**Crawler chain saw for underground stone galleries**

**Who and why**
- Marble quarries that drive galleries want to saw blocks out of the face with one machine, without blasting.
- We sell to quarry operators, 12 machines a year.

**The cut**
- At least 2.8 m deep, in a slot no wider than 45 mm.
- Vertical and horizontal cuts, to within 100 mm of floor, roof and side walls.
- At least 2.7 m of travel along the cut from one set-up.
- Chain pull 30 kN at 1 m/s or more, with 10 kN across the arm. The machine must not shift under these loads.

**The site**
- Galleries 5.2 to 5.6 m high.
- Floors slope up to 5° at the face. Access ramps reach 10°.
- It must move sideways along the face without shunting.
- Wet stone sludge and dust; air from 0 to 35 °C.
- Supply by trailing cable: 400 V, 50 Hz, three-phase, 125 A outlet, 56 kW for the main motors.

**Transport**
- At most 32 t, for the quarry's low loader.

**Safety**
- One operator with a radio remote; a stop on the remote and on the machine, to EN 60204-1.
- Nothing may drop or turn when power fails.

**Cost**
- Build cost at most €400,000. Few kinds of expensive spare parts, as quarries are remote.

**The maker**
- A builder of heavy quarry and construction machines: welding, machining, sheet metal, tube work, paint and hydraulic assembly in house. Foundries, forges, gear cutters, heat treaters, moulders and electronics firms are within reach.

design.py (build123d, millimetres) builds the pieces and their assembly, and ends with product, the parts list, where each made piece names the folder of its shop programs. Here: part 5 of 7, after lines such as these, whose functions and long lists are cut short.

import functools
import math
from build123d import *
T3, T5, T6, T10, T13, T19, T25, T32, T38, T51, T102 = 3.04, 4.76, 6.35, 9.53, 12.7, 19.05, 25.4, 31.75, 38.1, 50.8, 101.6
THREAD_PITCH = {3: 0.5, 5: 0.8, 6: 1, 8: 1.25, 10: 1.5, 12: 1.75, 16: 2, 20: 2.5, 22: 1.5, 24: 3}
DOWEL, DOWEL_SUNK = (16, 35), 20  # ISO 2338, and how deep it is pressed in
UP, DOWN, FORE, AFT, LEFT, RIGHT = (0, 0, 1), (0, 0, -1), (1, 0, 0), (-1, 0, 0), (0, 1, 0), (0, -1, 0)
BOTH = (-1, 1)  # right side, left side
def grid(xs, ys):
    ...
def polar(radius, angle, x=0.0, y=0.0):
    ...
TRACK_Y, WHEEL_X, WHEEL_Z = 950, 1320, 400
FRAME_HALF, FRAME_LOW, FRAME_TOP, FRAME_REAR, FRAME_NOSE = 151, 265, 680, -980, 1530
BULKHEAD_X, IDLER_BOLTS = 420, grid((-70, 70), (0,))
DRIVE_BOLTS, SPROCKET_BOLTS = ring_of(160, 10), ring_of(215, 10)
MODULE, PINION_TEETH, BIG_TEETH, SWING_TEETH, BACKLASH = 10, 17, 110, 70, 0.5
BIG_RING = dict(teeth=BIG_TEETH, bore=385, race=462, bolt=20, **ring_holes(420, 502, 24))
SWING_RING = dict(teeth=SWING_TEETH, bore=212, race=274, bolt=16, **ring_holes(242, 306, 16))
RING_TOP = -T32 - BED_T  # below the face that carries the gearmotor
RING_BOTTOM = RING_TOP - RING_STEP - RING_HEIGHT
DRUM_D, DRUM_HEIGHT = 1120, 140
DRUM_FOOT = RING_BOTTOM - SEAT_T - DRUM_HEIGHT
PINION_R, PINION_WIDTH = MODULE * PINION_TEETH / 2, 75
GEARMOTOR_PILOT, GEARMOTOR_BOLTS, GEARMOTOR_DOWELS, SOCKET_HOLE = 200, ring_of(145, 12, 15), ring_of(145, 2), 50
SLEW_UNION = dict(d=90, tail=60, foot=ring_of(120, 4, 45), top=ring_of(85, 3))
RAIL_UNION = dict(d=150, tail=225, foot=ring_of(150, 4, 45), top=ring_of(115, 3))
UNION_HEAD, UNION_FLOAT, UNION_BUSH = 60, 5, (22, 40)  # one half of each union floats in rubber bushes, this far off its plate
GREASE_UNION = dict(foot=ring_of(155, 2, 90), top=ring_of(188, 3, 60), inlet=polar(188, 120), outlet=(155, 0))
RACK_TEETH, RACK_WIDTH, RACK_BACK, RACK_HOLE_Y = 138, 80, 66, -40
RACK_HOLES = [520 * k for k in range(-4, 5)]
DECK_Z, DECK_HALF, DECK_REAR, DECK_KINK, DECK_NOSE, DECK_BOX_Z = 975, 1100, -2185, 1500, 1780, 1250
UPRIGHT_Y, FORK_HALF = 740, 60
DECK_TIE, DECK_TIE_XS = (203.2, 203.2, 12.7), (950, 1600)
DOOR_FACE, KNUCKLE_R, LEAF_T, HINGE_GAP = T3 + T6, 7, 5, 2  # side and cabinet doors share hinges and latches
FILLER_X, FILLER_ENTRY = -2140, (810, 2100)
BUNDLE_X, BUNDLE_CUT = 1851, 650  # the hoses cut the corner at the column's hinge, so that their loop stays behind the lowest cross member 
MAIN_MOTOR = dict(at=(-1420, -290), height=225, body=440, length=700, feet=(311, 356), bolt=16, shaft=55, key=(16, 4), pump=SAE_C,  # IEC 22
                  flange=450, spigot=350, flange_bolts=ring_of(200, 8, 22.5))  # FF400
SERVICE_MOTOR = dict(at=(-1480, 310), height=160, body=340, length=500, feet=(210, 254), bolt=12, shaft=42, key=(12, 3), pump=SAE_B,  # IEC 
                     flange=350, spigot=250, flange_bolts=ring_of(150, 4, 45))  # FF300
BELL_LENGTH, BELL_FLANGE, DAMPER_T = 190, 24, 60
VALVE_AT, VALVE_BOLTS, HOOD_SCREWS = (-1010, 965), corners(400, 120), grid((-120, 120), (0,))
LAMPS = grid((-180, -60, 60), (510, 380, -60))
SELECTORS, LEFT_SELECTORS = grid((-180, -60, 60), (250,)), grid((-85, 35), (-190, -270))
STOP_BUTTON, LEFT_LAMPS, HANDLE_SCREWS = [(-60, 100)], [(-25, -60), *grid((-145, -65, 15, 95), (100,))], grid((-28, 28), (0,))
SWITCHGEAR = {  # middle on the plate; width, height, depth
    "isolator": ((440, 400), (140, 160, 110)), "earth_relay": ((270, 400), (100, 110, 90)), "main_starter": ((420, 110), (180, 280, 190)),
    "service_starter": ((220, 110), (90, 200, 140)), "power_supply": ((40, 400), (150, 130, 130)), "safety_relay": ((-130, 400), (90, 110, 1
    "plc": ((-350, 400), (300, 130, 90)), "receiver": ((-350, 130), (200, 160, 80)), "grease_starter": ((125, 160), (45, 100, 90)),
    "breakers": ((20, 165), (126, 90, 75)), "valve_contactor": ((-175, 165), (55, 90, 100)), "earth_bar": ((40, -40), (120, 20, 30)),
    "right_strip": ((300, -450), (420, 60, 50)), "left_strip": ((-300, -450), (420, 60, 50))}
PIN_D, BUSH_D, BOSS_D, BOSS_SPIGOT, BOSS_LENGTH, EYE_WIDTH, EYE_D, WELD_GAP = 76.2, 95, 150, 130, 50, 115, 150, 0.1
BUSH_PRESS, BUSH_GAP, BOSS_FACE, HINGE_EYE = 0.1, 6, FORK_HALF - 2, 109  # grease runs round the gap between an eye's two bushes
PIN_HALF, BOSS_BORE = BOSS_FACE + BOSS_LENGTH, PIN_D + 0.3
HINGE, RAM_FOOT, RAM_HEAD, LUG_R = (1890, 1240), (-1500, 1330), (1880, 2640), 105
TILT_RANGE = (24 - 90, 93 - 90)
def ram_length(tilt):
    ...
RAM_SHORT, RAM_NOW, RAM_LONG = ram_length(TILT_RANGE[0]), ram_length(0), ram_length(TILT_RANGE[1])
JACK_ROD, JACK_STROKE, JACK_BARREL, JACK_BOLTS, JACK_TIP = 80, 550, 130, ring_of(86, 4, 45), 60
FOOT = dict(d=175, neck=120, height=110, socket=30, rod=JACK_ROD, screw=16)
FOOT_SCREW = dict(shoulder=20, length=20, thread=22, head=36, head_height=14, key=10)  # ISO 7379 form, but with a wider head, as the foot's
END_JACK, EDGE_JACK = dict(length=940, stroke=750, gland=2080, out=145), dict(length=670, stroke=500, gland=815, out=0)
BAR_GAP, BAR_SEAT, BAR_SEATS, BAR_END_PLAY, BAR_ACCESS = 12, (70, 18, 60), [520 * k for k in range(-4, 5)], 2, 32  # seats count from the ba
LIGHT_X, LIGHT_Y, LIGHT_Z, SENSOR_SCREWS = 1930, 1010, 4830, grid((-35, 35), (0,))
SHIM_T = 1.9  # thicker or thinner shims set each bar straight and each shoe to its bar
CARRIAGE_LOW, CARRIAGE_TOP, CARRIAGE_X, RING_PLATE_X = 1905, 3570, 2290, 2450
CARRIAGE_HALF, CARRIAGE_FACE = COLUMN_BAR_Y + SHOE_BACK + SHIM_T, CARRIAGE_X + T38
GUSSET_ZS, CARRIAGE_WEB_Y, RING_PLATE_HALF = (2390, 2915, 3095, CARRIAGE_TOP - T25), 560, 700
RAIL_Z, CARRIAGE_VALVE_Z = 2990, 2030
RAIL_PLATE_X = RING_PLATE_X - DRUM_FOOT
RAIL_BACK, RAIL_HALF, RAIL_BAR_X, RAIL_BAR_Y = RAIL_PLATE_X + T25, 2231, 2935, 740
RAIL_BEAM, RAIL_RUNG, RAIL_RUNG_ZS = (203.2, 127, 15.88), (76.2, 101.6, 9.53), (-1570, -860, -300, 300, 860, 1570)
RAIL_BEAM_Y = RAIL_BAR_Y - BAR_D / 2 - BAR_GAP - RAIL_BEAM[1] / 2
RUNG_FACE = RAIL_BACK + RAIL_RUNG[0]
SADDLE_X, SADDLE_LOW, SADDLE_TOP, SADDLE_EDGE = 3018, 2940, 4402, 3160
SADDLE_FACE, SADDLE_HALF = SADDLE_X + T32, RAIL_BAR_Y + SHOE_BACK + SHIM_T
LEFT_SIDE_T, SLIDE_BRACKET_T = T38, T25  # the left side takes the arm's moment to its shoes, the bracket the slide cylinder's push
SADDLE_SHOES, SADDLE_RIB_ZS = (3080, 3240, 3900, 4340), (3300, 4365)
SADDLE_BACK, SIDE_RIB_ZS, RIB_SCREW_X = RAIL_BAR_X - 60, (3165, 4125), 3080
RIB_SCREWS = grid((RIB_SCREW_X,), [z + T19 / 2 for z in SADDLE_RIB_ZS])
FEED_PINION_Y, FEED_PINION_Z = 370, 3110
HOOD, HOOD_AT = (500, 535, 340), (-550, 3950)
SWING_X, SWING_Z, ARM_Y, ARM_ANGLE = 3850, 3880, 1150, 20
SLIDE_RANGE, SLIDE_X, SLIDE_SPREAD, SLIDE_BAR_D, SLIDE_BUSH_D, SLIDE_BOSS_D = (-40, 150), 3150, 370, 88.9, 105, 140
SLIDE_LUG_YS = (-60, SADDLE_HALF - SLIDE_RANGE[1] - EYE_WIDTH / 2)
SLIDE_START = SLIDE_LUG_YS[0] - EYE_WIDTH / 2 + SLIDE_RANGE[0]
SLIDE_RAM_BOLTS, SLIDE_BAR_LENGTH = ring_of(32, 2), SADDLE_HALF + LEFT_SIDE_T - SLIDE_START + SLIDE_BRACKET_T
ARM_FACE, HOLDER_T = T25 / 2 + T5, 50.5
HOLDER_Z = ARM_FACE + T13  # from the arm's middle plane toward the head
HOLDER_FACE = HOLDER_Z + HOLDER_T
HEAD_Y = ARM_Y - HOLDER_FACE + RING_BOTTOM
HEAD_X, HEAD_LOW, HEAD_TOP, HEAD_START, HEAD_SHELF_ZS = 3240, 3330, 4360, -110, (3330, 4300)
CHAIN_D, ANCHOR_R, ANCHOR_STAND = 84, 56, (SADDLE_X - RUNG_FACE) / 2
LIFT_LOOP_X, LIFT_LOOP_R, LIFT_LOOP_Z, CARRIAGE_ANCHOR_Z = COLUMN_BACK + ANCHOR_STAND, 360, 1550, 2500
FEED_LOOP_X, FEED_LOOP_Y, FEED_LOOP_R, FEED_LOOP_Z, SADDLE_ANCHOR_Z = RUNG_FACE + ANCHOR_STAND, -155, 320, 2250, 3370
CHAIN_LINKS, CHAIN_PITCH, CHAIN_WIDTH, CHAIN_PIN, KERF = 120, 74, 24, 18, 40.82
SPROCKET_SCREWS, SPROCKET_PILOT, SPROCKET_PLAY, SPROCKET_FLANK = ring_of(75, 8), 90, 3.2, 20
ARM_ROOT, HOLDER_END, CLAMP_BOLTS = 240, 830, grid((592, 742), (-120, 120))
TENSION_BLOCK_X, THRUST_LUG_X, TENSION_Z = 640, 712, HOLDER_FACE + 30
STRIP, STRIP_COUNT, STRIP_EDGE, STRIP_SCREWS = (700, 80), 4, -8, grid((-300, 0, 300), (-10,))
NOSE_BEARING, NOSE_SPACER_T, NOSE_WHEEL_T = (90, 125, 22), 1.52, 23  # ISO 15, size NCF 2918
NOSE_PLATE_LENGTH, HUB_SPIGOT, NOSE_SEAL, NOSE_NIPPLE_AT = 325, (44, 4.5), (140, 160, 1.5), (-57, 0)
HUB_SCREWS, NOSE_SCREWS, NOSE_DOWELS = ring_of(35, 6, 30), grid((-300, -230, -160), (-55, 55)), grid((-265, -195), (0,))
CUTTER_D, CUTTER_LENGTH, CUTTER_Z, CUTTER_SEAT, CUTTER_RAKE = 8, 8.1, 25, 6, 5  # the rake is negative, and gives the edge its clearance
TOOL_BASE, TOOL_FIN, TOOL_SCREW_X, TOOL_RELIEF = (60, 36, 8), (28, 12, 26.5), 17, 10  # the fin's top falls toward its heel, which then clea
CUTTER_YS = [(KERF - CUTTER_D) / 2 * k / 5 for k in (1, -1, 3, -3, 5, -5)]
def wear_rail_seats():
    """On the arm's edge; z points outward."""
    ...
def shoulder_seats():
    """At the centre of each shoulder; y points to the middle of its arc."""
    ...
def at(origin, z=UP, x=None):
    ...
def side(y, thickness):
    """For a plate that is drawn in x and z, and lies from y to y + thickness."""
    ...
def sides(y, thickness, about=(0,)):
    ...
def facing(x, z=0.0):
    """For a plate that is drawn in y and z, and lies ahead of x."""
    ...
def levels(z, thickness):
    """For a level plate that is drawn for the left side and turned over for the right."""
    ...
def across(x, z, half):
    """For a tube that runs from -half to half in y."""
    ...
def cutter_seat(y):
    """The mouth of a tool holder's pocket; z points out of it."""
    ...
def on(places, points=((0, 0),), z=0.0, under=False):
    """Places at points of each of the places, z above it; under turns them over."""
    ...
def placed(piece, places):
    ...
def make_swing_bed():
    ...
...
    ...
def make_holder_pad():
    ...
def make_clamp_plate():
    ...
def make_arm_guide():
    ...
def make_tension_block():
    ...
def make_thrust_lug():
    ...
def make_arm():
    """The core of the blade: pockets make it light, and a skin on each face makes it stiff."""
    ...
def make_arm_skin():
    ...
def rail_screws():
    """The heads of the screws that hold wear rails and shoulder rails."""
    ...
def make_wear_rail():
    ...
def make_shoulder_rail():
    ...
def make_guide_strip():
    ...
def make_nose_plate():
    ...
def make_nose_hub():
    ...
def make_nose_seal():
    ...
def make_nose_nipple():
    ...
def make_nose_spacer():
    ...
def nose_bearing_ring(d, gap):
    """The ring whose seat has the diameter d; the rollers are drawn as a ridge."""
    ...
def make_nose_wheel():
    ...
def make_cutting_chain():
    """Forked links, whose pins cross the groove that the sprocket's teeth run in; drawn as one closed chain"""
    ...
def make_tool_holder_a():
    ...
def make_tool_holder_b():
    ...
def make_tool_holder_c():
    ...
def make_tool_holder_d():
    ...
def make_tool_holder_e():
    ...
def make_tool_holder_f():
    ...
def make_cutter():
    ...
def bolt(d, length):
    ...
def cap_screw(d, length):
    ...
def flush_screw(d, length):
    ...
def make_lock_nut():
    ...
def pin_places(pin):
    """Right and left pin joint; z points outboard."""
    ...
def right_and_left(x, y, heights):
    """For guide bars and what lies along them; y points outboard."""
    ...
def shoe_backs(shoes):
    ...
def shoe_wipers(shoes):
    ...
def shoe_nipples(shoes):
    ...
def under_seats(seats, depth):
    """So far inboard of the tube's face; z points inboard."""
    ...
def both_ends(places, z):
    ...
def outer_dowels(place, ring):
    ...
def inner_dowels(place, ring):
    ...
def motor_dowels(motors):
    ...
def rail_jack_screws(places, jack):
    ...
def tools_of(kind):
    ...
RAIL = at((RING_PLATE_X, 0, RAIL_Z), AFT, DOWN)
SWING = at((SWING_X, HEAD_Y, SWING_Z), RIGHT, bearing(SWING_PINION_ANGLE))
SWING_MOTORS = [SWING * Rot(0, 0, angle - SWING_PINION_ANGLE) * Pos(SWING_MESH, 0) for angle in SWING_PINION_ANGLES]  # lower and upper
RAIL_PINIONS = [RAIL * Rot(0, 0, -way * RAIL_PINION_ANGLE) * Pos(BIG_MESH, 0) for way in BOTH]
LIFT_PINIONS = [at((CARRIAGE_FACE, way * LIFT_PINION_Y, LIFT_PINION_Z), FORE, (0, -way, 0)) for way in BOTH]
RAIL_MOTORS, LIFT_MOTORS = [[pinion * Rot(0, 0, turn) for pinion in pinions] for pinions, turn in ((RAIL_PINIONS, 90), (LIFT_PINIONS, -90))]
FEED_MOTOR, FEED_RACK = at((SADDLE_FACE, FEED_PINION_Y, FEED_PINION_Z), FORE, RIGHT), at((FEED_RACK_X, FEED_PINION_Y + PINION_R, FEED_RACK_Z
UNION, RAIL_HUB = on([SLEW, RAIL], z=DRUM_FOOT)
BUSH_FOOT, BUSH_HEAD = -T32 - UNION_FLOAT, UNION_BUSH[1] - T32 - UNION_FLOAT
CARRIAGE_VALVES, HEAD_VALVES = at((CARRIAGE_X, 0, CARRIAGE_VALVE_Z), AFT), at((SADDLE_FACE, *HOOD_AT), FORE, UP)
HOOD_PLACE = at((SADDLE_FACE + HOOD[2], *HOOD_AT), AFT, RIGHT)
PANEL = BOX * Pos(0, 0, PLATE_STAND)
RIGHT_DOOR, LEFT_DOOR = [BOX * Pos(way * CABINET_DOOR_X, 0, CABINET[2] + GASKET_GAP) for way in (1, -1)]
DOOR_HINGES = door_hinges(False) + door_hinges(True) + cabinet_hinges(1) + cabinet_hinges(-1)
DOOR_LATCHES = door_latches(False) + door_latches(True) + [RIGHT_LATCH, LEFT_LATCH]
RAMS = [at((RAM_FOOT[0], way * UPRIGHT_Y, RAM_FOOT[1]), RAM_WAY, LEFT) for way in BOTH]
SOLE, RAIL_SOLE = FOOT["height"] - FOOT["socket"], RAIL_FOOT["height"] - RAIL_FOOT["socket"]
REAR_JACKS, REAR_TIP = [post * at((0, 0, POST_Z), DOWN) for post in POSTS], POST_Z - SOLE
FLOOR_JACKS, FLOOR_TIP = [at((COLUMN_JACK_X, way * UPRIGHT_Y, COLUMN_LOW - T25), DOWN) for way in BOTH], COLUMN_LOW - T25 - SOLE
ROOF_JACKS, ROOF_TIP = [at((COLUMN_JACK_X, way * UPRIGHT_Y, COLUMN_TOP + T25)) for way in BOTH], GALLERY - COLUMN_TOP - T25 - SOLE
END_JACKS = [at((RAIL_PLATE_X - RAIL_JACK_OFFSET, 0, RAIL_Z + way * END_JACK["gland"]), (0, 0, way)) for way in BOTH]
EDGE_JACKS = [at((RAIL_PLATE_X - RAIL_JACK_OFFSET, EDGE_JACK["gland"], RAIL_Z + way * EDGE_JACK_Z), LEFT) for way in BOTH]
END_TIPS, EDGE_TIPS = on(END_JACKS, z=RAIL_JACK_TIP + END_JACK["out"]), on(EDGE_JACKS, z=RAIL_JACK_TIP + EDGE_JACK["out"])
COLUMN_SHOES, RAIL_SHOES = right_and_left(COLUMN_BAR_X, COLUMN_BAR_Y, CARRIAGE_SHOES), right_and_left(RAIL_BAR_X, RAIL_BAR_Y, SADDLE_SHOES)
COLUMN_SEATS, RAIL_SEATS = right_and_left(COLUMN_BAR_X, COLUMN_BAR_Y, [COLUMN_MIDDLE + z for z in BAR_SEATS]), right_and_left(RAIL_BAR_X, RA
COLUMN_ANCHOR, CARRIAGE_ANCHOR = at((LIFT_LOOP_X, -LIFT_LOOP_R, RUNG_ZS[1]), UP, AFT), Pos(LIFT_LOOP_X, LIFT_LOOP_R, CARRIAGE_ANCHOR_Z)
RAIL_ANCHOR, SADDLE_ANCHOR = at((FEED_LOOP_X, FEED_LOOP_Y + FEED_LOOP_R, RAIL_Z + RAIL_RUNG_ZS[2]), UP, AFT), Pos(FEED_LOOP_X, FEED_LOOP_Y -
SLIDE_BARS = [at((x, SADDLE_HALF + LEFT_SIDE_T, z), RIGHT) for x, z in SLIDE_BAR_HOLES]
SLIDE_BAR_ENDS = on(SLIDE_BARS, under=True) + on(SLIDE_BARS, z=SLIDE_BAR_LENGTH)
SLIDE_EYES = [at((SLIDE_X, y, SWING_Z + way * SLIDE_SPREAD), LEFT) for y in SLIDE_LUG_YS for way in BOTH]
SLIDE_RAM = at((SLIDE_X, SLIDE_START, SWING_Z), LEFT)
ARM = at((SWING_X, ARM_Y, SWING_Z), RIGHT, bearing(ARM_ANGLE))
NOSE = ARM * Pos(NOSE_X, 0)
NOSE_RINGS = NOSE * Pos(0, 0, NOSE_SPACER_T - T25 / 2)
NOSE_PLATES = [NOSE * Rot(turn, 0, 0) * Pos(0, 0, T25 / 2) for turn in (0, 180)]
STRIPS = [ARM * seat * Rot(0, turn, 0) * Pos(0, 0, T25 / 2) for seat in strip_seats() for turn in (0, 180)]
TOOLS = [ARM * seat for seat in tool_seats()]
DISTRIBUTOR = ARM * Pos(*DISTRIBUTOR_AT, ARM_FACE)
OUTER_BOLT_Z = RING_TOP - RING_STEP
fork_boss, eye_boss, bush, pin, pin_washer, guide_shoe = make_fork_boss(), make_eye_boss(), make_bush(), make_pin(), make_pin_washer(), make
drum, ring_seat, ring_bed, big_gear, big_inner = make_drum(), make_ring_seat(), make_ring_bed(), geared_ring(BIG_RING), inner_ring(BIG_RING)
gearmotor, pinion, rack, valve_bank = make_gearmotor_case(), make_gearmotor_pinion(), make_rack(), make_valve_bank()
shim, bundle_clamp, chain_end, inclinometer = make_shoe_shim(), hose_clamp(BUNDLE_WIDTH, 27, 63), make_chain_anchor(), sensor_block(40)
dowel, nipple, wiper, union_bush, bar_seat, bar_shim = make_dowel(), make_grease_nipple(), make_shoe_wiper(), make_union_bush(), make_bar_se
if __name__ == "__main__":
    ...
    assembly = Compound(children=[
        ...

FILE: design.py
        *placed(pin_washer, on(pin_places(RAM_HEAD), z=-PIN_HALF - T13)),  # Pin washer
        *placed(bolt(16, 40), on(pin_places(RAM_HEAD), z=-PIN_HALF - T13, under=True)),  # Bolt M16x40
        # carriage
        *placed(guide_shoe, COLUMN_SHOES),  # Guide shoe
        *placed(shim, shoe_backs(COLUMN_SHOES)),  # Shoe shim
        *placed(wiper, shoe_wipers(COLUMN_SHOES)),  # Shoe wiper
        *placed(nipple, shoe_nipples(COLUMN_SHOES)),  # Grease nipple
        facing(RING_PLATE_X) * make_ring_plate(),  # Ring plate-1
        RAIL * Pos(0, 0, RING_TOP) * ring_bed,  # Ring bed-2
        *placed(make_carriage_web(), sides(CARRIAGE_WEB_Y, T25)),  # Carriage web
        facing(CARRIAGE_X) * make_carriage_plate(),  # Carriage plate-1
        *placed(make_carriage_side(), sides(CARRIAGE_HALF, T19)),  # Carriage side
        *placed(make_carriage_lip(), levels(CARRIAGE_LOW - T19, T19)),  # Carriage lip
        *placed(make_carriage_gusset(), [gusset for z in GUSSET_ZS for gusset in levels(z, T25)]),  # Carriage gusset
        CARRIAGE_ANCHOR * make_carriage_anchor(),  # Carriage anchor-1
        *placed(gearmotor, LIFT_MOTORS),  # Gearmotor
        *placed(pinion, LIFT_PINIONS),  # Pinion
        *placed(bolt(16, 50), on(LIFT_MOTORS, GEARMOTOR_BOLTS, 25)),  # Bolt M16x50
        *placed(dowel, motor_dowels(LIFT_MOTORS)),  # Dowel
        CARRIAGE_VALVES * valve_bank,  # Valve bank-3
        *placed(bolt(10, 30), on([CARRIAGE_VALVES], VALVE_BOLTS, 10)),  # Bolt M10x30
        # rail
        facing(RAIL_PLATE_X, RAIL_Z) * make_rail_plate(),  # Rail plate-1
        RAIL_HUB * drum,  # Drum-2
        RAIL_HUB * Pos(0, 0, DRUM_HEIGHT) * ring_seat,  # Ring seat-2
        *placed(make_rail_beam(), right_and_left(RAIL_BACK + RAIL_BEAM[0] / 2, RAIL_BEAM_Y, [RAIL_Z])),  # Rail beam
        *placed(make_rail_rung(), [across(RAIL_BACK + RAIL_RUNG[0] / 2, RAIL_Z + z, RAIL_BEAM_Y - RAIL_BEAM[1] / 2) for z in RAIL_RUNG_ZS]),  # Rail rung
        *placed(make_rail_bar(), right_and_left(RAIL_BAR_X, RAIL_BAR_Y, [RAIL_Z])),  # Rail bar
        *placed(bar_shim, under_seats(RAIL_SEATS, -SHIM_T)),  # Bar shim
        *placed(bar_seat, RAIL_SEATS),  # Bar seat
        *placed(cap_screw(20, 55), under_seats(RAIL_SEATS, RAIL_BEAM[2])),  # Cap screw M20x55
        at((RUNG_FACE, FEED_PINION_Y + PINION_R, RAIL_Z), FORE, UP) * make_feed_rack_bar(),  # Feed rack bar-1
        side(FEED_LOOP_Y + FEED_LOOP_R + ANCHOR_R + 4, T10) * make_chain_guide(),  # Chain guide-1
        RAIL_ANCHOR * chain_end,  # Chain anchor-2
        *placed(make_rail_end(), [Pos(0, 0, RAIL_Z - RAIL_HALF - T19), Pos(0, 0, RAIL_Z + RAIL_HALF)]),  # Rail end
        *placed(make_jack_plate(), [at((RAIL_BACK, 0, RAIL_Z), AFT), facing(RAIL_PLATE_X, RAIL_Z)]),  # Jack plate
        FEED_RACK * rack,  # Rack-3
        *placed(cap_screw(16, 80), on([FEED_RACK], grid(RACK_HOLES, (RACK_HOLE_Y,)), RACK_WIDTH - 20)),  # Cap screw M16x80
        *placed(rail_jack_barrel(END_JACK), END_JACKS),  # End jack barrel
        *placed(rail_jack_rod(END_JACK), END_TIPS),  # End jack rod
        *placed(rail_jack_barrel(EDGE_JACK), EDGE_JACKS),  # Edge jack barrel
        *placed(rail_jack_rod(EDGE_JACK), EDGE_TIPS),  # Edge jack rod
        *placed(bolt(16, 45), rail_jack_screws(END_JACKS, END_JACK) + rail_jack_screws(EDGE_JACKS, EDGE_JACK)),  # Bolt M16x45
        *placed(make_rail_jack_foot(), END_TIPS + EDGE_TIPS),  # Rail jack foot
        *placed(cap_screw(12, 45), on(END_TIPS + EDGE_TIPS, z=RAIL_SOLE / 2)),  # Cap screw M12x45
        RAIL_HUB * union_body(RAIL_UNION),  # Rail union body-1
        RAIL_HUB * union_spindle(RAIL_UNION),  # Rail union spindle-1
        *placed(bolt(12, 45), on([RAIL_HUB], RAIL_UNION["foot"], 20)),  # Bolt M12x45
        *placed(dowel, outer_dowels(RAIL, BIG_RING)),  # Dowel
        RAIL * big_gear,  # Big ring gear-2
        RAIL * big_inner,  # Big ring inner-2
        *placed(bolt(20, 110), on([RAIL], BIG_RING["outer"], OUTER_BOLT_Z)),  # Bolt M20x110
        # carriage
        *placed(bolt(20, 90), on([RAIL], BIG_RING["inner"])),  # Bolt M20x90
        *placed(union_bush, on([RAIL], RAIL_UNION["top"], BUSH_FOOT)),  # Union bush
        *placed(bolt(10, 60), on([RAIL], RAIL_UNION["top"], BUSH_HEAD)),  # Bolt M10x60
        *placed(gearmotor, RAIL_MOTORS),  # Gearmotor
        *placed(pinion, RAIL_PINIONS),  # Pinion

        *placed(bolt(16, 50), on(RAIL_MOTORS, GEARMOTOR_BOLTS, 25)),  # Bolt M16x50
        *placed(dowel, inner_dowels(RAIL, BIG_RING) + motor_dowels(RAIL_MOTORS)),  # Dowel
        *placed(bolt(20, 50), on(shoe_backs(COLUMN_SHOES), z=SHIM_T + T19)),  # Bolt M20x50
        # saddle
        *placed(guide_shoe, RAIL_SHOES),  # Guide shoe
        *placed(shim, shoe_backs(RAIL_SHOES)),  # Shoe shim
        *placed(wiper, shoe_wipers(RAIL_SHOES)),  # Shoe wiper
        *placed(nipple, shoe_nipples(RAIL_SHOES)),  # Grease nipple
        facing(SADDLE_X) * make_saddle_plate(),  # Saddle plate-1
        side(-SADDLE_HALF - T19, T19) * make_saddle_right_side(),  # Saddle right side-1
        side(SADDLE_HALF, LEFT_SIDE_T) * make_saddle_left_side(),  # Saddle left side-1
        *placed(make_saddle_rib(), [Pos(0, 0, z) for z in SADDLE_RIB_ZS]),  # Saddle rib
        *placed(bolt(10, 40), on([side(-SADDLE_HALF - T19, 0)], RIB_SCREWS)),  # Bolt M10x40
        *placed(make_side_rib(), [Pos(0, 0, z) for z in SIDE_RIB_ZS]),  # Side rib
        side(SLIDE_START - SLIDE_BRACKET_T, SLIDE_BRACKET_T) * make_slide_bracket(),  # Slide bracket-1
        at((SADDLE_FACE, HOOD_AT[0], 3705), FORE) * hose_clamp(104, 28, 122),  # Head hose clamp-1
        SADDLE_ANCHOR * chain_end,  # Chain anchor-3
        *placed(bolt(20, 50), on(shoe_backs(RAIL_SHOES[:len(SADDLE_SHOES)]), z=SHIM_T + T19)),  # Bolt M20x50
        *placed(bolt(20, 70), on(shoe_backs(RAIL_SHOES[len(SADDLE_SHOES):]), z=SHIM_T + LEFT_SIDE_T)),  # Bolt M20x70
        FEED_MOTOR * gearmotor,  # Gearmotor-6
        FEED_MOTOR * pinion,  # Pinion-6
        *placed(bolt(16, 50), on([FEED_MOTOR], GEARMOTOR_BOLTS, 25)),  # Bolt M16x50
        *placed(dowel, motor_dowels([FEED_MOTOR])),  # Dowel
        # head
        facing(HEAD_X) * make_head_back(),  # Head back-1
        side(HEAD_Y, T32) * make_head_plate(),  # Head plate-1
        SWING * Pos(0, 0, RING_TOP) * make_swing_bed(),  # Swing bed-1
        *placed(make_head_shelf(), [Pos(0, 0, z) for z in HEAD_SHELF_ZS]),  # Head shelf
        side(SLIDE_LUG_YS[0] - T38 / 2, T38) * make_inner_slide_lug(),  # Inner slide lug-1
        side(SLIDE_LUG_YS[1] - T38 / 2, T38) * make_outer_slide_lug(),  # Outer slide lug-1
        *placed(make_slide_boss(), on(SLIDE_EYES, z=-EYE_WIDTH / 2)),  # Slide boss
        *placed(make_slide_bush(), both_ends(SLIDE_EYES, BUSH_GAP / 2)),  # Slide bush
        *placed(nipple, on([facing(HEAD_X)], slide_nipple_points(), T32)),  # Grease nipple
        SLIDE_RAM * make_slide_barrel(),  # Slide barrel-1
        SLIDE_RAM * make_slide_rod(),  # Slide rod-1
        at((SLIDE_X, SLIDE_LUG_YS[1] + T38 / 2, SWING_Z), LEFT) * bolt(20, 70),  # Bolt M20x70-5
        # arm
        ARM * Pos(0, 0, HOLDER_Z) * make_arm_holder(),  # Arm holder-1
        ARM * Pos(0, 0, ARM_FACE) * make_holder_pad(),  # Holder pad-1
        ARM * facing(TENSION_BLOCK_X) * make_tension_block(),  # Tension block-1
        ARM * at((TENSION_BLOCK_X, 0, TENSION_Z), AFT) * make_lock_nut(),  # Nut M24-1
        ARM * at((THRUST_LUG_X - 140, 0, TENSION_Z), AFT) * bolt(24, 140),  # Bolt M24x140-1
        SWING * geared_ring(SWING_RING),  # Swing ring gear-1
        SWING * inner_ring(SWING_RING),  # Swing ring inner-1
        *placed(bolt(16, 110), on([SWING], SWING_RING["outer"], OUTER_BOLT_Z)),  # Bolt M16x110
        *placed(dowel, outer_dowels(SWING, SWING_RING)),  # Dowel
        ARM * Pos(0, 0, ARM_Y - HEAD_Y) * make_grease_union_rotor(),  # Grease union rotor-1
        SWING * make_grease_union_stator(),  # Grease union stator-1
        *placed(bolt(10, 70), on([ARM], GREASE_UNION["foot"], HOLDER_Z, under=True)),  # Bolt M10x70
        # head
        *placed(bolt(16, 90), on([SWING], SWING_RING["inner"])),  # Bolt M16x90
        *placed(union_bush, on([SWING], GREASE_UNION["top"], BUSH_FOOT)),  # Union bush
        *placed(bolt(10, 60), on([SWING], GREASE_UNION["top"], BUSH_HEAD)),  # Bolt M10x60
        *placed(gearmotor, SWING_MOTORS),  # Gearmotor
        *placed(pinion, SWING_MOTORS),  # Pinion
        SWING * make_chain_motor_case(),  # Chain motor-1
        SWING * make_chain_motor_shaft(),  # Chain motor shaft-1
        *placed(bolt(16, 50), on([*SWING_MOTORS, SWING], GEARMOTOR_BOLTS, 25)),  # Bolt M16x50
        *placed(dowel, inner_dowels(SWING, SWING_RING) + motor_dowels(SWING_MOTORS)),  # Dowel
        # saddle
        *placed(make_slide_bar(), SLIDE_BARS),  # Slide bar
        *placed(pin_washer, SLIDE_BAR_ENDS),  # Pin washer
        *placed(bolt(16, 40), on(SLIDE_BAR_ENDS, z=T13)),  # Bolt M16x40
        *placed(bolt(12, 45), on([SLIDE_RAM], SLIDE_RAM_BOLTS, -SLIDE_BRACKET_T, under=True)),  # Bolt M12x45
        HEAD_VALVES * valve_bank,  # Valve bank-4
        *placed(bolt(10, 30), on([HEAD_VALVES], VALVE_BOLTS, 10)),  # Bolt M10x30
        HOOD_PLACE * make_valve_hood(),  # Valve hood-1
        *placed(make_hood_post(), on([HEAD_VALVES], HOOD_SCREWS, 150)),  # Hood post
        Pos(SADDLE_FACE + HOOD[2] / 2, HOOD_AT[0], HOOD_AT[1] + HOOD[1] / 2) * make_hood_top(),  # Hood top-1
        *placed(bolt(10, 200), on([HEAD_VALVES], HOOD_SCREWS, HOOD[2])),  # Bolt M10x200
        # chain
        SWING * Pos(0, 0, HEAD_Y - ARM_Y - T10 / 2) * make_chain_sprocket(),  # Chain sprocket-1
        *placed(bolt(16, 35), on([SWING], SPROCKET_SCREWS, HEAD_Y - ARM_Y - T10 / 2, under=True)),  # Bolt M16x35
        # arm
        ARM * Pos(0, 0, -T25 / 2) * make_arm(),  # Arm-1
        *placed(make_arm_skin(), [ARM * Pos(0, 0, z) for z in (T25 / 2, -ARM_FACE)]),  # Arm skin
        *placed(make_wear_rail(), [ARM * seat for seat in wear_rail_seats()]),  # Wear rail
        *placed(make_shoulder_rail(), [ARM * seat for seat in shoulder_seats()]),  # Shoulder rail
        *placed(flush_screw(5, 30), [ARM * screw for screw in rail_screws()]),  # Flush screw M5x30
        ARM * facing(THRUST_LUG_X) * make_thrust_lug(),  # Thrust lug-1
        *placed(make_arm_guide(), [ARM * guide for guide in levels(ARM_FACE, T10)]),  # Arm guide
        *placed(make_guide_strip(), STRIPS),  # Guide strip
        NOSE * Pos(0, 0, -T25 / 2) * make_nose_hub(),  # Nose hub-1
        NOSE_RINGS * nose_bearing_ring(NOSE_BEARING[0], 0),  # Nose bearing inner-1
        NOSE_RINGS * nose_bearing_ring(NOSE_BEARING[1], 0.1),  # Nose bearing outer-1
        NOSE * Pos(0, 0, -NOSE_WHEEL_T / 2) * make_nose_wheel(),  # Nose wheel-1
        NOSE * Pos(0, 0, -T25 / 2) * make_nose_spacer(),  # Nose spacer-1
        *placed(make_nose_plate(), NOSE_PLATES),  # Nose plate
        *placed(make_nose_seal(), NOSE_PLATES),  # Nose seal
        *placed(make_nose_nipple(), on(NOSE_PLATES, [NOSE_NIPPLE_AT])),  # Nose nipple
        *placed(dowel, on([NOSE], NOSE_DOWELS, -DOWEL[1] / 2)),  # Dowel
        *placed(flush_screw(6, 16), on(STRIPS, STRIP_SCREWS, T5) + on(NOSE_PLATES, NOSE_SCREWS + HUB_SCREWS, T5)),  # Flush screw M6x16
        DISTRIBUTOR * sensor_block(45),  # Grease distributor-1
        *placed(bolt(6, 16), on([DISTRIBUTOR], SENSOR_SCREWS, 5)),  # Bolt M6x16
        *placed(make_clamp_plate(), on([ARM], CLAMP_BOLTS, HOLDER_FACE)),  # Clamp plate
        *placed(bolt(24, 120), on([ARM], CLAMP_BOLTS, HOLDER_FACE + T25)),  # Bolt M24x120
        ARM * make_cutting_chain(),  # Cutting chain-1
        *placed(make_tool_holder_a(), tools_of(0)),  # Tool holder A
        *placed(make_tool_holder_b(), tools_of(1)),  # Tool holder B
        *placed(make_tool_holder_c(), tools_of(2)),  # Tool holder C
        *placed(make_tool_holder_d(), tools_of(3)),  # Tool holder D
        *placed(make_tool_holder_e(), tools_of(4)),  # Tool holder E
        *placed(make_tool_holder_f(), tools_of(5)),  # Tool holder F
        *placed(make_cutter(), [tool * cutter_seat(CUTTER_YS[k % len(CUTTER_YS)]) * Pos(0, 0, -CUTTER_SEAT) for k, tool in enumerate(TOOLS)]),  # Cutter
        *placed(bolt(6, 16), on(TOOLS, [(TOOL_SCREW_X, 0)], TOOL_BASE[2])),  # Tool screw
    ])

    def copies(name, first, last):
        return [f"{name}-{k}" for k in range(first, last + 1)]

    def made(name, material, finish, **more):
        return {name: {"folder": name.lower().replace(" ", "_"), "material": material, "finish": finish, **more}}

    def bought(name, what, kilograms, finish, *threads, material="steel"):
        return {name: {"bought": what, "grams": 1000 * kilograms, "finish": finish, "material": material, "threads": [t for group in threads for t in group]}}

    def tapped(d, points, mouth, floor, plane=Plane.XY, male=False, pitch=None):
        ends = lambda x, y: {"from": tuple(plane.from_local_coords((x, y, mouth))), "to": tuple(plane.from_local_coords((x, y, floor)))}
        return [{"male": male, "d": d, "pitch": pitch or THREAD_PITCH[d], **ends(x, y)} for x, y in points]

    def put(way, travel, *names):
        return {"put": list(names), "from": way, "travel": travel}

    def lead(moves, *names):
        return {"put": list(names), "path": [tuple(Vector(way) * travel) for way, travel in moves]}

    def welded(copy, *others):
        return [[copy, other, "weld"] for other in others]

    def in_each(name, count, seats, how):
        return [[f"{name}-{k + 1}", seats[k // count], how] for k in range(count * len(seats))]

    def shoe_steps(way, first, last):
        """Each shoe gets its wipers and nipple, and goes onto its bar from outboard."""
        return [step for k in range(first, last + 1) for step in (
            {"group": f"shoe {k}", "steps": [{"put": [f"Guide shoe-{k}"]}, put(tuple(-Vector(way)), 80, *copies("Shoe wiper", 2 * k - 1, 2 * k)), put(AFT, 30, f"Grease nipple-{k + 2}")]},
            put(way, 100, f"@shoe {k}"))]

    def bar_steps(bars, first):
        """Shims, seats and bar come from outboard, their screws through the tube from inboard."""
        count = len(BAR_SEATS)
        return [step for bar, way, k in zip(bars, (RIGHT, LEFT), (first, first + count)) for step in (
            put(way, 200, *copies("Bar shim", k, k + count - 1)), put(way, 200, *copies("Bar seat", k, k + count - 1)), put(way, 200, bar),
            lead([(way, -260), (FORE, 200)], *copies("Cap screw M20x55", k, k + count - 1)))]

    def way_of(place):
        return tuple(Plane(place).z_dir)

    def hinge(name, base, point, axis, limits=None, moves=None):
        return {"name": name, "type": "hinge", "on": base, "moves": moves or name, "at": tuple(point), "axis": axis, **({"range": limits} if limits else {})}

    def slide(name, base, point, axis, limits, moves=None):
        return {**hinge(name, base, point, axis, limits, moves), "type": "slide"}

    def drive(joint, fixed, moving, rated, peak, speed):
        return {"joint": joint, "by": [fixed, moving], "rated": round(rated), "peak": round(peak), "speed": speed, "brake": True}

    def door_joints(name, k):
        pivot, latch = Plane(DOOR_HINGES[2 * k] * Pos(0, 0, DOOR_FACE + KNUCKLE_R)), DOOR_LATCHES[k]
        return [{**hinge(f"{name} door", "deck", pivot.origin, tuple(-pivot.y_dir), (0, 90)), "after": {f"{name} latch": 180}, "holds_by": "hand"},
                {**hinge(f"{name} latch", f"{name} door", latch.position, way_of(latch)), "holds_by": [f"Latch case-{k + 1}", f"Latch cam-{k + 1}"]}]

    def end_stops(joint, limits, low, high):
        return [{"joint": joint, "at": limits[0], "between": low}, {"joint": joint, "at": limits[1], "between": high}]

    def cable(d, finish, *route, shift=(0, 0, 0), bend=4):
        """A route names a body, then the corners that lie on it; bend is their radius in diameters."""
        stops = []
        for item in route:
            if isinstance(item, str):
                body = item
            else:
                stops.append((body, Vector(item) + Vector(shift)))
        legs = [b - a for (_, a), (_, b) in zip(stops, stops[1:])]
        through = [(*stops[0], legs[0])]
        for (body, corner), before, after in zip(stops[1:], legs, legs[1:]):
            reach = min(bend * d * math.tan(math.radians(before.get_angle(after) / 2)), 0.49 * before.length, 0.49 * after.length)
            through += [(body, corner - before.normalized() * reach, before), (body, corner + after.normalized() * reach, after)]
        through.append((*stops[-1], legs[-1]))
        return {"d": d, "finish": finish, "through": [[body, tuple(point), tuple(way.normalized())] for body, point, way in through]}

    def hoses(d, finish, across, *route, bend=4):
        """Both lines of a motor or cylinder, side by side."""
        return [cable(d, finish, *route, shift=Vector(across) * way * d / 2, bend=bend) for way in BOTH]

    def motor_hoses(d, finish, across, *route, bend=4):
        """Both lines of a piston motor, and its case drain."""
        return [*hoses(d, finish, across, *route, bend=bend), cable(10, finish, *route, shift=Vector(across) * (d + 5), bend=bend * d / 10)]

    def on_side(way, *route):
        return [item if isinstance(item, str) else (item[0], way * item[1], item[2]) for item in route]

    def spot(place, x, y, z):
        return tuple((place * Pos(x, y, z)).position)

    def piston(bore, bar):
        return math.pi / 4 * bore ** 2 * bar / 10

    S355, SHEET, ALLOY, BRONZE, C45, WEAR, SHAFT = "structural steel S355", "mild steel S235", "alloy steel 42CrMo4", "phosphor bronze", "steel C45", "wear steel 450 HB", "hardened shaft steel"
    ORANGE, DUSTY, WHITE, GREY, YELLOW, DARK = "#d4521e paint", "#bdb0a0 paint", "#e6e8ee paint", "#9a9ea0 paint", "#c9a417 paint", "#2b2b2d paint"
    GEARMOTOR_RATED, GEARMOTOR_PEAK, WORKING_BAR, RELIEF_BAR = 10000, 14000, 200, 250  # N m at the pinion, from a motor of 28 cm3 through 125:1; pressures
    REDUCED_BAR = {"roof jack": 70, "edge jack": 40, "end jack": 40}  # the floor jacks bear the roof jacks' push, the rail's brakes that of one edge jack, and the slew's brake that of one end jack
    SIDES, ENDS, CENTRE = ("right", "left"), ("lower", "upper"), [(0, 0)]
    # The rings' teeth are induction-hardened and the pinions case-hardened; they are sized for 100,000 loads a tooth, as a pinion turns about once an hour in a swung cut
    BIG, SMALL = "ball slewing ring, outer teeth m10 z110", "ball slewing ring, outer teeth m10 z70"
    GEARMOTOR = "hydraulic piston motor with planetary gearbox 10 kNm, brake, counterbalance valves, absolute multi-turn CAN encoder and pinion m10 z17"
    FINAL_DRIVE = "track final drive: piston motor, brake and planetary gearbox, 24 kNm"
    CHAIN_MOTOR = "hydraulic piston motor 45 kW with spring-applied brake and planetary reducer, 60 rpm"
    IDLER, ROLLER, UNION_UNIT = "track idler with yoke, recoil spring and grease tensioner", "sealed track roller 180", "hydraulic rotary union, 6 ways"
    RAIL_UNION_UNIT, GREASE_UNION_UNIT = "hydraulic rotary union, 12 ways to DN20, 350 bar, with a slip ring of 30 ways", "through-bore rotary union for grease, 1 way, bore 210"
    TILT_RAM = "hydraulic cylinder 160/100 with greased spherical eyes, load-holding valve and absolute stroke transducer"
    JACK_RAM, EDGE_RAM = "hydraulic jack cylinder 100/80 x 550 with ball end, double check valve and pressure switch", "hydraulic cylinder 70/50 x 500 with double check valve and pressure switch"
    END_RAM, SLIDE_UNIT = "hydraulic cylinder 70/50 x 750 with double check valve and pressure switch", "hydraulic cylinder 80/50 x 190 with load-holding valve and transducer"
    MAIN_UNIT, SERVICE_UNIT = "induction motor 400 V 45 kW, IEC 225M B35", "induction motor 400 V 11 kW, IEC 160M B35"
    CHAIN_PUMP = ("variable closed-circuit piston pump with power limiter, charge pump and loop flushing valve, 118 L/min, 350 bar, "
                  "and a tandem load-sensing piston pump with shuttle valve and power limiter 40 kW, 110 L/min, 250 bar; SAE C")
    SERVICE_PUMP = "pressure-compensated piston pump with power limiter, 33 L/min, 250 bar, and a tandem gear pump for cooling, 50 L/min, with relief valve 6 bar; SAE B"
    DOOR_HINGE, DOOR_LATCH, NOSE_UNIT = "screw-on door hinge 80 with a 90 degree stop", "cam latch with detent, square key 8", "full-complement roller bearing NCF 2918, 90 x 125 x 22, C0 176 kN"
    DOORS = [f"{s} {kind}" for kind in ("rear", "front", "cabinet") for s in SIDES]
    DOOR_EDGES = [*copies("Rear door frame", 1, 2), *copies("Front door frame", 1, 2), "Right cabinet door-1", "Left cabinet door-1"]
    control_thread = tapped(22, CENTRE, 0, -18, male=True)
    jacks = [  # joint, the body that carries it, place, how far it is out, stroke, bore, barrel, rod
        *[(f"{s} rear jack", "deck", REAR_JACKS[k], REAR_TIP - JACK_TIP, JACK_STROKE, 100, f"Jack barrel-{k + 1}", f"Jack rod-{k + 1}") for k, s in enumerate(SIDES)],
        *[(f"{s} floor jack", "column", FLOOR_JACKS[k], FLOOR_TIP - JACK_TIP, JACK_STROKE, 100, f"Jack barrel-{k + 3}", f"Jack rod-{k + 3}") for k, s in enumerate(SIDES)],
        *[(f"{s} roof jack", "column", ROOF_JACKS[k], ROOF_TIP - JACK_TIP, JACK_STROKE, 100, f"Jack barrel-{k + 5}", f"Jack rod-{k + 5}") for k, s in enumerate(SIDES)],
        *[(f"{e} end jack", "rail", END_JACKS[k], END_JACK["out"], END_JACK["stroke"], 70, f"End jack barrel-{k + 1}", f"End jack rod-{k + 1}") for k, e in enumerate(ENDS)],
        *[(f"{e} edge jack", "rail", EDGE_JACKS[k], EDGE_JACK["out"], EDGE_JACK["stroke"], 70, f"Edge jack barrel-{k + 1}", f"Edge jack rod-{k + 1}") for k, e in enumerate(ENDS)]]
    holders = [f"Tool holder {'ABCDEF'[k % len(CUTTER_YS)]}-{k // len(CUTTER_YS) + 1}" for k in range(CHAIN_LINKS)]
    ram_range, big_ratio, swing_ratio, rack_ratio = (RAM_SHORT - RAM_NOW, RAM_LONG - RAM_NOW), BIG_TEETH / PINION_TEETH, SWING_TEETH / PINION_TEETH, math.degrees(1 / PINION_R)
    ram_lever = math.degrees(ram_length(TILT_RANGE[0] + 1) - RAM_SHORT) / 1000  # metres; least with the column folded

    MAIN_Z, SERVICE_Z = [DECK_Z + DAMPER_T + motor["height"] for motor in (MAIN_MOTOR, SERVICE_MOTOR)]
    HOSE, DUSTY_HOSE, WIRE, PALE = "black rubber", "#a9a59c rubber", "#3a3a3c rubber", "#c9c9c6 rubber"

    LINES = {  # diameter, finish, y on the deck; place in the energy chains: along the loop's axis, and toward its centre
        "drain": (16, HOSE, -229, -8, 31), "pressure": (22, HOSE, -250, -26, 13), "return": (22, HOSE, -275, 26, 13), "harness": (16, WIRE, -298, 0, 8),
        "chain a": (32, DUSTY_HOSE, -326, -17, -14), "chain b": (32, DUSTY_HOSE, -360, 17, -14), "grease": (10, HOSE, -382, 10, 31)}
    VALVE_LINES, BUNDLE_Z, HUB_X = ("pressure", "return", "drain", "harness"), DECK_Z + DECK_TIE[1] + 45, RING_PLATE_X - UNION_HEAD

    def loop(x, start, end, z, body):
        """The two corners of an energy chain's half turn about the height z, and the body that carries its far end."""
        low = z - abs(end - start) / 2
        return (x, start, low), (x, end, low), body

    def energy_chain(fixed, start, z, moving, end):
        """Its links are drawn as a sleeve round the hoses"""
        return cable(CHAIN_D, "black plastic", fixed, tuple(start.position), *loop(start.position.X, start.position.Y, end.position.Y, z, moving), tuple(end.position), bend=5)

    def to_rail_union(name, *start):
        """Over the deck, free round the hinge, and through the lift's energy chain to the rail's rotary union."""
        d, finish, y, u, v = LINES[name]
        x, leg = LIFT_LOOP_X + u, LIFT_LOOP_R - v
        return cable(d, finish, *start, (600, y, BUNDLE_Z), (BUNDLE_X - BUNDLE_CUT, y, BUNDLE_Z), "column", (BUNDLE_X, y, BUNDLE_Z + BUNDLE_CUT), (BUNDLE_X, y, 2620), (x, -leg, 2620 + u),
                     *loop(x, -leg, leg, LIFT_LOOP_Z, "carriage"), (x, leg, RAIL_Z - v), (x, -u, RAIL_Z - v), (HUB_X, -u, RAIL_Z - v), bend=leg / d)

    def from_rail_union(name, *end):
        """Through the feed's energy chain, between the rail's beams, and out of the saddle's window."""
        d, finish, _, u, v = LINES[name]
        x, near, far, z = FEED_LOOP_X + u, FEED_LOOP_Y + FEED_LOOP_R - v, FEED_LOOP_Y - FEED_LOOP_R + v, 3520 - u
        return cable(d, finish, "rail", (x, *polar(RAIL_UNION["d"] / 2 + 15, -50 - 0.6 * v, 0, RAIL_Z)), (x, near, RAIL_Z - 190), *loop(x, near, far, FEED_LOOP_Z, "saddle"),
                     (x, far, z), (3200, far, z), *end, bend=(FEED_LOOP_R - v) / d)

    def from_valves(k):
        return on_side(-1, "deck", (-1140 + 60 * k, 965, 1125), (-1140 + 60 * k, 965, 1290 + 26 * k), (-800, 880, 1290 + 26 * k), (-700, 520, 1290 + 26 * k), (-420, 500, 1270 - 24 * k))

    def harness(k):
        """From a terminal strip, through the gland with eight holes in the cabinet's back, and between the pump sets."""
        (y, z), way = polar(15, 45 * k), 1 if k in (0, 1, 2, 7) else -1
        return "deck", (-1900, way * 90, 1150 + z), (-1915, y, 1200 + z), (-1700, y, 1200 + z), (-1600, 40 + y, 1225 + z), (-480, 40 + y, 1225 + z)

    def side_exit(way, z):
        """From a terminal strip, out through a gland in the cabinet's side."""
        return on_side(way, "deck", (-1900, 510, 1150), (-1950, 550, 1150), (-1950, 580, z), (-1950, FILLER_ENTRY[0], z))

    def gear_end(name, across=0):
        """The terminals of the switchgear that face the wireway between its two rows, or the strips' upper side."""
        (x, y), (_, height, _) = SWITCHGEAR[name]
        return x + across, y + math.copysign(height / 2, WIREWAY_Y - y)

    def panel_wire(d, *points, z=20):
        return cable(d, WIRE, "deck", *[spot(PANEL, x, y, z) for x, y in points], bend=3)

    def link(d, start, end):
        return panel_wire(d, start, (start[0], WIREWAY_Y), (end[0], WIREWAY_Y), end, z=15 + d)

    def down_from(start, y):
        return start, (start[0], WIREWAY_Y), (WIREWAY_X, WIREWAY_Y), (WIREWAY_X, y)

    def door_wire(door, point, name, across):
        """Along the door, up beside its hinge, where the wire twists, and along the wireway."""
        ((x, y), (_, _, depth)), (place, way) = SWITCHGEAR[name], CABINET_DOORS[door]
        return cable(4, WIRE, door, spot(place, *point, T5 - 50), spot(place, *point, -65), spot(place, way * 245, -250, -65), "deck", spot(PANEL, way * 545, WIREWAY_Y, 215),
                     spot(PANEL, x + across, WIREWAY_Y, 160), spot(PANEL, x + across, y, 160), spot(PANEL, x + across, y, T5 + depth))

    def door_earth(door):
        (place, way), (x, y) = CABINET_DOORS[door], gear_end("earth_bar")
        return cable(6, WIRE, door, spot(place, way * 220, -300, 0), spot(place, way * 220, -300, -60), "deck", spot(PANEL, way * 545, -75, 120), spot(PANEL, x + way * 45, -75, 60),
                     spot(PANEL, x + way * 45, y - 10, 60), spot(PANEL, x + way * 45, y - 10, T5 + 30))

    def tilt_valve(way, name):
        """A slack loop up to the load-holding valve under a tilt cylinder."""
        return on_side(way, (-1000, UPRIGHT_Y, 1255), f"{name} barrel", spot(RAMS[1], 0, -112, 330))

    def jack_lines(*route):
        """Both hoses and the pressure switch's lead."""
        return [*hoses(10, HOSE, LEFT, *route), cable(5, WIRE, *route[:-1], route[-1][:2] + (route[-1][2] - 8,), shift=(-8, 0, 8))]

    WIREWAY_X, WIREWAY_Y = -100, 285
    TILT_TEE, TILT_CROSSING = (-1020, -860, 1228), [(-975, 635, 1228), (-975, 530, 1228), (-975, 530, 1570)]
    CABINET_DOORS = {"right cabinet door": (RIGHT_DOOR, 1), "left cabinet door": (LEFT_DOOR, -1)}
    DOOR_CONTROLS = [("right cabinet door", point) for point in LAMPS + SELECTORS] + [("left cabinet door", point) for point in LEFT_LAMPS + LEFT_SELECTORS]

    product = {
        "name": "Crawler chain saw for stone galleries",
        "yearly": 12,
        "pieces": {
            **made("Cross beam", S355, ORANGE), **made("Centre plate", S355, ORANGE), **made("Track inner plate", S355, ORANGE),
            **made("Motor guard", S355, ORANGE), **made("Track top", S355, DUSTY), **made("Bulkhead", S355, DUSTY),
            **made("Track outer plate", S355, DUSTY), **made("Roller bar", S355, DUSTY), **made("Idler guide", S355, DUSTY),
            **made("Belly plate", S355, ORANGE), **made("Drum", S355, ORANGE), **made("Ring seat", S355, ORANGE),
            **made("Guard lid", S355, ORANGE), **made("Deck floor", S355, ORANGE), **made("Ring bed", S355, ORANGE),
            **made("Deck wing", S355, ORANGE), **made("Deck web", S355, ORANGE), **made("Fork boss", S355, ORANGE),
            **made("Deck tie", S355, ORANGE), **made("Sill", S355, ORANGE), **made("Right post", S355, ORANGE),
            **made("Left post", S355, ORANGE), **made("Post foot", S355, ORANGE), **made("Post cap", S355, ORANGE),
            **made("Lintel", S355, ORANGE), **made("Lifting lug", S355, ORANGE), **made("Rear filler", SHEET, GREY),
            **made("Remote shelf", S355, ORANGE), **made("Remote rim", S355, ORANGE), **made("Housing side", S355, ORANGE),
            **made("Housing front", S355, ORANGE), **made("Deck side", S355, ORANGE), **made("Deck top", S355, ORANGE),
            **made("Cooler shelf", S355, ORANGE), **made("Roof rail", S355, ORANGE), **made("Boom plate", S355, ORANGE),
            **made("Cable boom", S355, ORANGE), **made("Boom cap", S355, ORANGE), **made("Jack foot", C45, "zinc steel"),
            **made("Pin", ALLOY, "blackened steel"), **made("Pin washer", S355, ORANGE), **made("Tank shell", S355, ORANGE),
            **made("Tank end", S355, ORANGE), **made("Tank foot", S355, ORANGE), **made("Tank lid", S355, ORANGE),
            **made("Suction stub", S355, ORANGE), **made("Drain boss", S355, ORANGE), **made("Mounting plate", SHEET, "zinc steel"),
            **made("Driver board", "FR4", "green plastic"), **made("Mullion", SHEET, GREY), **made("Front hatch", SHEET, GREY),
            **made("Roof", S355, DUSTY), **made("Roof stub", S355, ORANGE), **made("Stub cap", S355, ORANGE),
            **made("Roof hatch", SHEET, DUSTY), **made("Rear door", SHEET, WHITE), **made("Vent grille", SHEET, DARK),
            **made("Rear door frame", SHEET, WHITE), **made("Front door", SHEET, WHITE), **made("Front door frame", SHEET, WHITE),
            **made("Right cabinet door", SHEET, GREY), **made("Left cabinet door", SHEET, GREY), **made("Lower slat", S355, YELLOW),

            **made("Slat spacer", S355, DARK), **made("Middle slat", S355, YELLOW), **made("Upper slat", S355, YELLOW),
            **made("Roof beam", S355, YELLOW), **made("Beacon shelf", S355, "#b02018 paint"), **made("Tool tray", SHEET, "#5a2a26 paint"),
            **made("Top tie", S355, ORANGE), **made("Upright", S355, ORANGE), **made("Column rung", S355, ORANGE),
            **made("Column bar", SHAFT, "blackened steel"), **made("Column end", S355, ORANGE), **made("Lift rack bar", S355, ORANGE),
            **made("Hinge lug", S355, ORANGE), **made("Eye boss", S355, ORANGE), **made("Tilt lug", S355, ORANGE),
            **made("Light bracket", S355, ORANGE), **made("Bush", BRONZE, "bronze"), **made("Guide shoe", BRONZE, "bronze"),
            **made("Shoe shim", SHEET, "zinc steel"), **made("Ring plate", S355, ORANGE), **made("Carriage web", S355, ORANGE),
            **made("Carriage plate", S355, ORANGE), **made("Carriage side", S355, ORANGE), **made("Carriage gusset", S355, ORANGE),
            **made("Rail plate", S355, ORANGE), **made("Rail beam", S355, ORANGE), **made("Rail rung", S355, ORANGE),
            **made("Rail bar", SHAFT, "blackened steel"), **made("Feed rack bar", S355, ORANGE), **made("Rail end", S355, ORANGE),
            **made("Jack plate", S355, ORANGE), **made("Rail jack foot", C45, "zinc steel"), **made("Saddle plate", S355, ORANGE),
            **made("Saddle right side", S355, ORANGE), **made("Saddle left side", S355, ORANGE), **made("Saddle rib", S355, ORANGE),
            **made("Slide bracket", S355, ORANGE), **made("Head back", S355, "#7a4434 paint"), **made("Head plate", S355, "#7a4434 paint"),
            **made("Swing bed", S355, "#7a4434 paint"), **made("Head shelf", S355, "#7a4434 paint"), **made("Inner slide lug", S355, "#7a4434 paint"),
            **made("Outer slide lug", S355, "#7a4434 paint"), **made("Slide boss", S355, "#7a4434 paint"), **made("Slide bush", BRONZE, "bronze"),
            **made("Arm holder", S355, "#3e2c29 paint"), **made("Holder pad", S355, "#3e2c29 paint"), **made("Tension block", S355, "#3e2c29 paint", threads=tapped(24, [(0, TENSION_Z)], 0, T38)),
            **made("Slide bar", SHAFT, "chrome"), **made("Valve hood", SHEET, "#e3cdbd paint"), **made("Hood post", SHEET, "#e3cdbd paint"),
            **made("Hood top", SHEET, "#e3cdbd paint"), **made("Chain sprocket", WEAR, DARK), **made("Arm", S355, "#3e2c29 paint"),
            **made("Thrust lug", S355, "#3e2c29 paint"), **made("Arm guide", S355, "#3e2c29 paint"), **made("Guide strip", WEAR, DARK),
            **made("Nose hub", C45, "steel"), **made("Nose wheel", ALLOY, "blackened steel"), **made("Nose spacer", SHEET, "zinc steel"),
            **made("Nose plate", WEAR, DARK), **made("Clamp plate", S355, "zinc steel"), **made("Tool holder A", ALLOY, "blackened steel"),
            **made("Tool holder B", ALLOY, "blackened steel"), **made("Tool holder C", ALLOY, "blackened steel"), **made("Tool holder D", ALLOY, "blackened steel"),
            **made("Tool holder E", ALLOY, "blackened steel"), **made("Tool holder F", ALLOY, "blackened steel"),
            **made("Deck rib", S355, ORANGE), **made("Hinge shim", SHEET, "zinc steel"), **made("Bar seat", S355, "zinc steel"),
            **made("Bar shim", SHEET, "zinc steel"), **made("Chain anchor", S355, ORANGE), **made("Carriage anchor", S355, ORANGE),
            **made("Chain guide", S355, ORANGE), **made("Arm skin", S355, "#3e2c29 paint"), **made("Wear rail", WEAR, "blackened steel"),
            **made("Shoulder rail", ALLOY, "blackened steel"), **made("Data plate", "stainless steel 304", "stainless steel"), **made("Rear pocket", S355, ORANGE),
            **made("Carriage lip", S355, ORANGE), **made("Side rib", S355, ORANGE), **made("Pocket floor", S355, ORANGE),
            **made("Guard floor", S355, ORANGE), **made("Guard cheek", S355, ORANGE), **made("Track slope", S355, DUSTY),
            **made("Idler cover", S355, DUSTY), **made("Counterweight", S355, ORANGE), **made("Side weight", S355, ORANGE),
            **made("Left deck side", S355, ORANGE), **made("Deck cradle", S355, ORANGE), **made("Ring guard", S355, ORANGE),
            **made("Rung cap", S355, ORANGE), **made("Hinge pad", S355, ORANGE),
            **bought("Track chain", "crawler track chain, 46 links with 500 triple-grouser shoes", 920, "#6d6a5e paint"),
            **bought("Track sprocket", "crawler track sprocket, 25 teeth", 55, "#6d6a5e paint"),
            **bought("Final drive case", FINAL_DRIVE, 110, ORANGE, tapped(16, DRIVE_BOLTS, -FRAME_HALF, -111)),
            **bought("Final drive hub", FINAL_DRIVE, 115, DUSTY, tapped(16, SPROCKET_BOLTS, -15, -49.9)),
            **bought("Idler yoke", IDLER, 105, DARK, tapped(20, [(v, u) for u, v in IDLER_BOLTS], BULKHEAD_X - WHEEL_X, BULKHEAD_X - WHEEL_X + 40, Plane.YZ)),
            **bought("Idler wheel", IDLER, 125, "#6d6a5e paint"),
            **bought("Roller shaft", ROLLER, 10, DUSTY),
            **bought("Roller shell", ROLLER, 26, DUSTY),
            **bought("Union body", UNION_UNIT, 28, DARK),
            **bought("Union spindle", UNION_UNIT, 20, "steel", tapped(10, SLEW_UNION["top"], BUSH_FOOT - DRUM_FOOT, BUSH_FOOT - DRUM_FOOT - 25)),
            **bought("Rail union body", RAIL_UNION_UNIT, 65, DARK),
            **bought("Rail union spindle", RAIL_UNION_UNIT, 45, "steel", tapped(10, RAIL_UNION["top"], BUSH_FOOT - DRUM_FOOT, BUSH_FOOT - DRUM_FOOT - 25)),
            **bought("Grease union stator", GREASE_UNION_UNIT, 28, "steel", tapped(10, GREASE_UNION["top"], BUSH_FOOT, BUSH_FOOT - 25)),
            **bought("Grease union rotor", GREASE_UNION_UNIT, 22, "steel", tapped(10, GREASE_UNION["foot"], RING_BOTTOM, RING_BOTTOM + 25)),
            **bought("Union bush", "bonded bush with steel sleeves, 10 x 22 x 40", 0.06, "zinc steel"),
            **bought("Big ring gear", BIG, 165, "blackened steel"),
            **bought("Big ring inner", BIG, 128, "blackened steel", tapped(20, BIG_RING["inner"], RING_TOP, RING_TOP - 45)),
            **bought("Swing ring gear", SMALL, 85, "blackened steel"),
            **bought("Swing ring inner", SMALL, 58, "blackened steel", tapped(16, SWING_RING["inner"], RING_TOP, RING_TOP - 45)),
            **bought("Gearmotor", GEARMOTOR, 112, "#c9a58c paint"),
            **bought("Pinion", GEARMOTOR, 20, "steel"),
            **bought("Rack", "hardened gear rack m10, 80 x 76, 138 teeth", 175, "blackened steel"),
            **bought("Chain motor", CHAIN_MOTOR, 160, DARK),
            **bought("Chain motor shaft", CHAIN_MOTOR, 24, "steel", tapped(16, SPROCKET_SCREWS, HEAD_Y - ARM_Y + T10 / 2, HEAD_Y - ARM_Y + T10 / 2 + 30)),
            **bought("Tilt barrel", TILT_RAM, 175, ORANGE),
            **bought("Tilt rod", TILT_RAM, 140, "chrome"),
            **bought("Jack barrel", JACK_RAM, 38, ORANGE),
            **bought("Jack rod", JACK_RAM, 30, "chrome", tapped(16, CENTRE, 0, -40)),
            **bought("Shoulder screw", "socket shoulder screw 20 x 20, M16, with head 36, turned to order, with thread locker", 0.19, "zinc steel", tapped(FOOT["screw"], CENTRE, 0, -FOOT_SCREW["thread"], male=True)),
            **bought("End jack barrel", END_RAM, 26, ORANGE),
            **bought("End jack rod", END_RAM, 15, "chrome", tapped(12, CENTRE, 0, -30)),
            **bought("Edge jack barrel", EDGE_RAM, 20, ORANGE),
            **bought("Edge jack rod", EDGE_RAM, 11, "chrome", tapped(12, CENTRE, 0, -30)),
            **bought("Slide barrel", SLIDE_UNIT, 10, ORANGE, tapped(12, SLIDE_RAM_BOLTS, 0, 30)),
            **bought("Slide rod", SLIDE_UNIT, 12, "chrome", tapped(20, CENTRE, SLIDE_LUG_YS[1] - T38 / 2 - SLIDE_START, SLIDE_LUG_YS[1] - T38 / 2 - SLIDE_START - 45)),
            **bought("Main motor", MAIN_UNIT, 326, "#39618f paint"),
            **bought("Main motor shaft", MAIN_UNIT, 4, "steel"),
            **bought("Service motor shaft", SERVICE_UNIT, 2.3, "steel"),
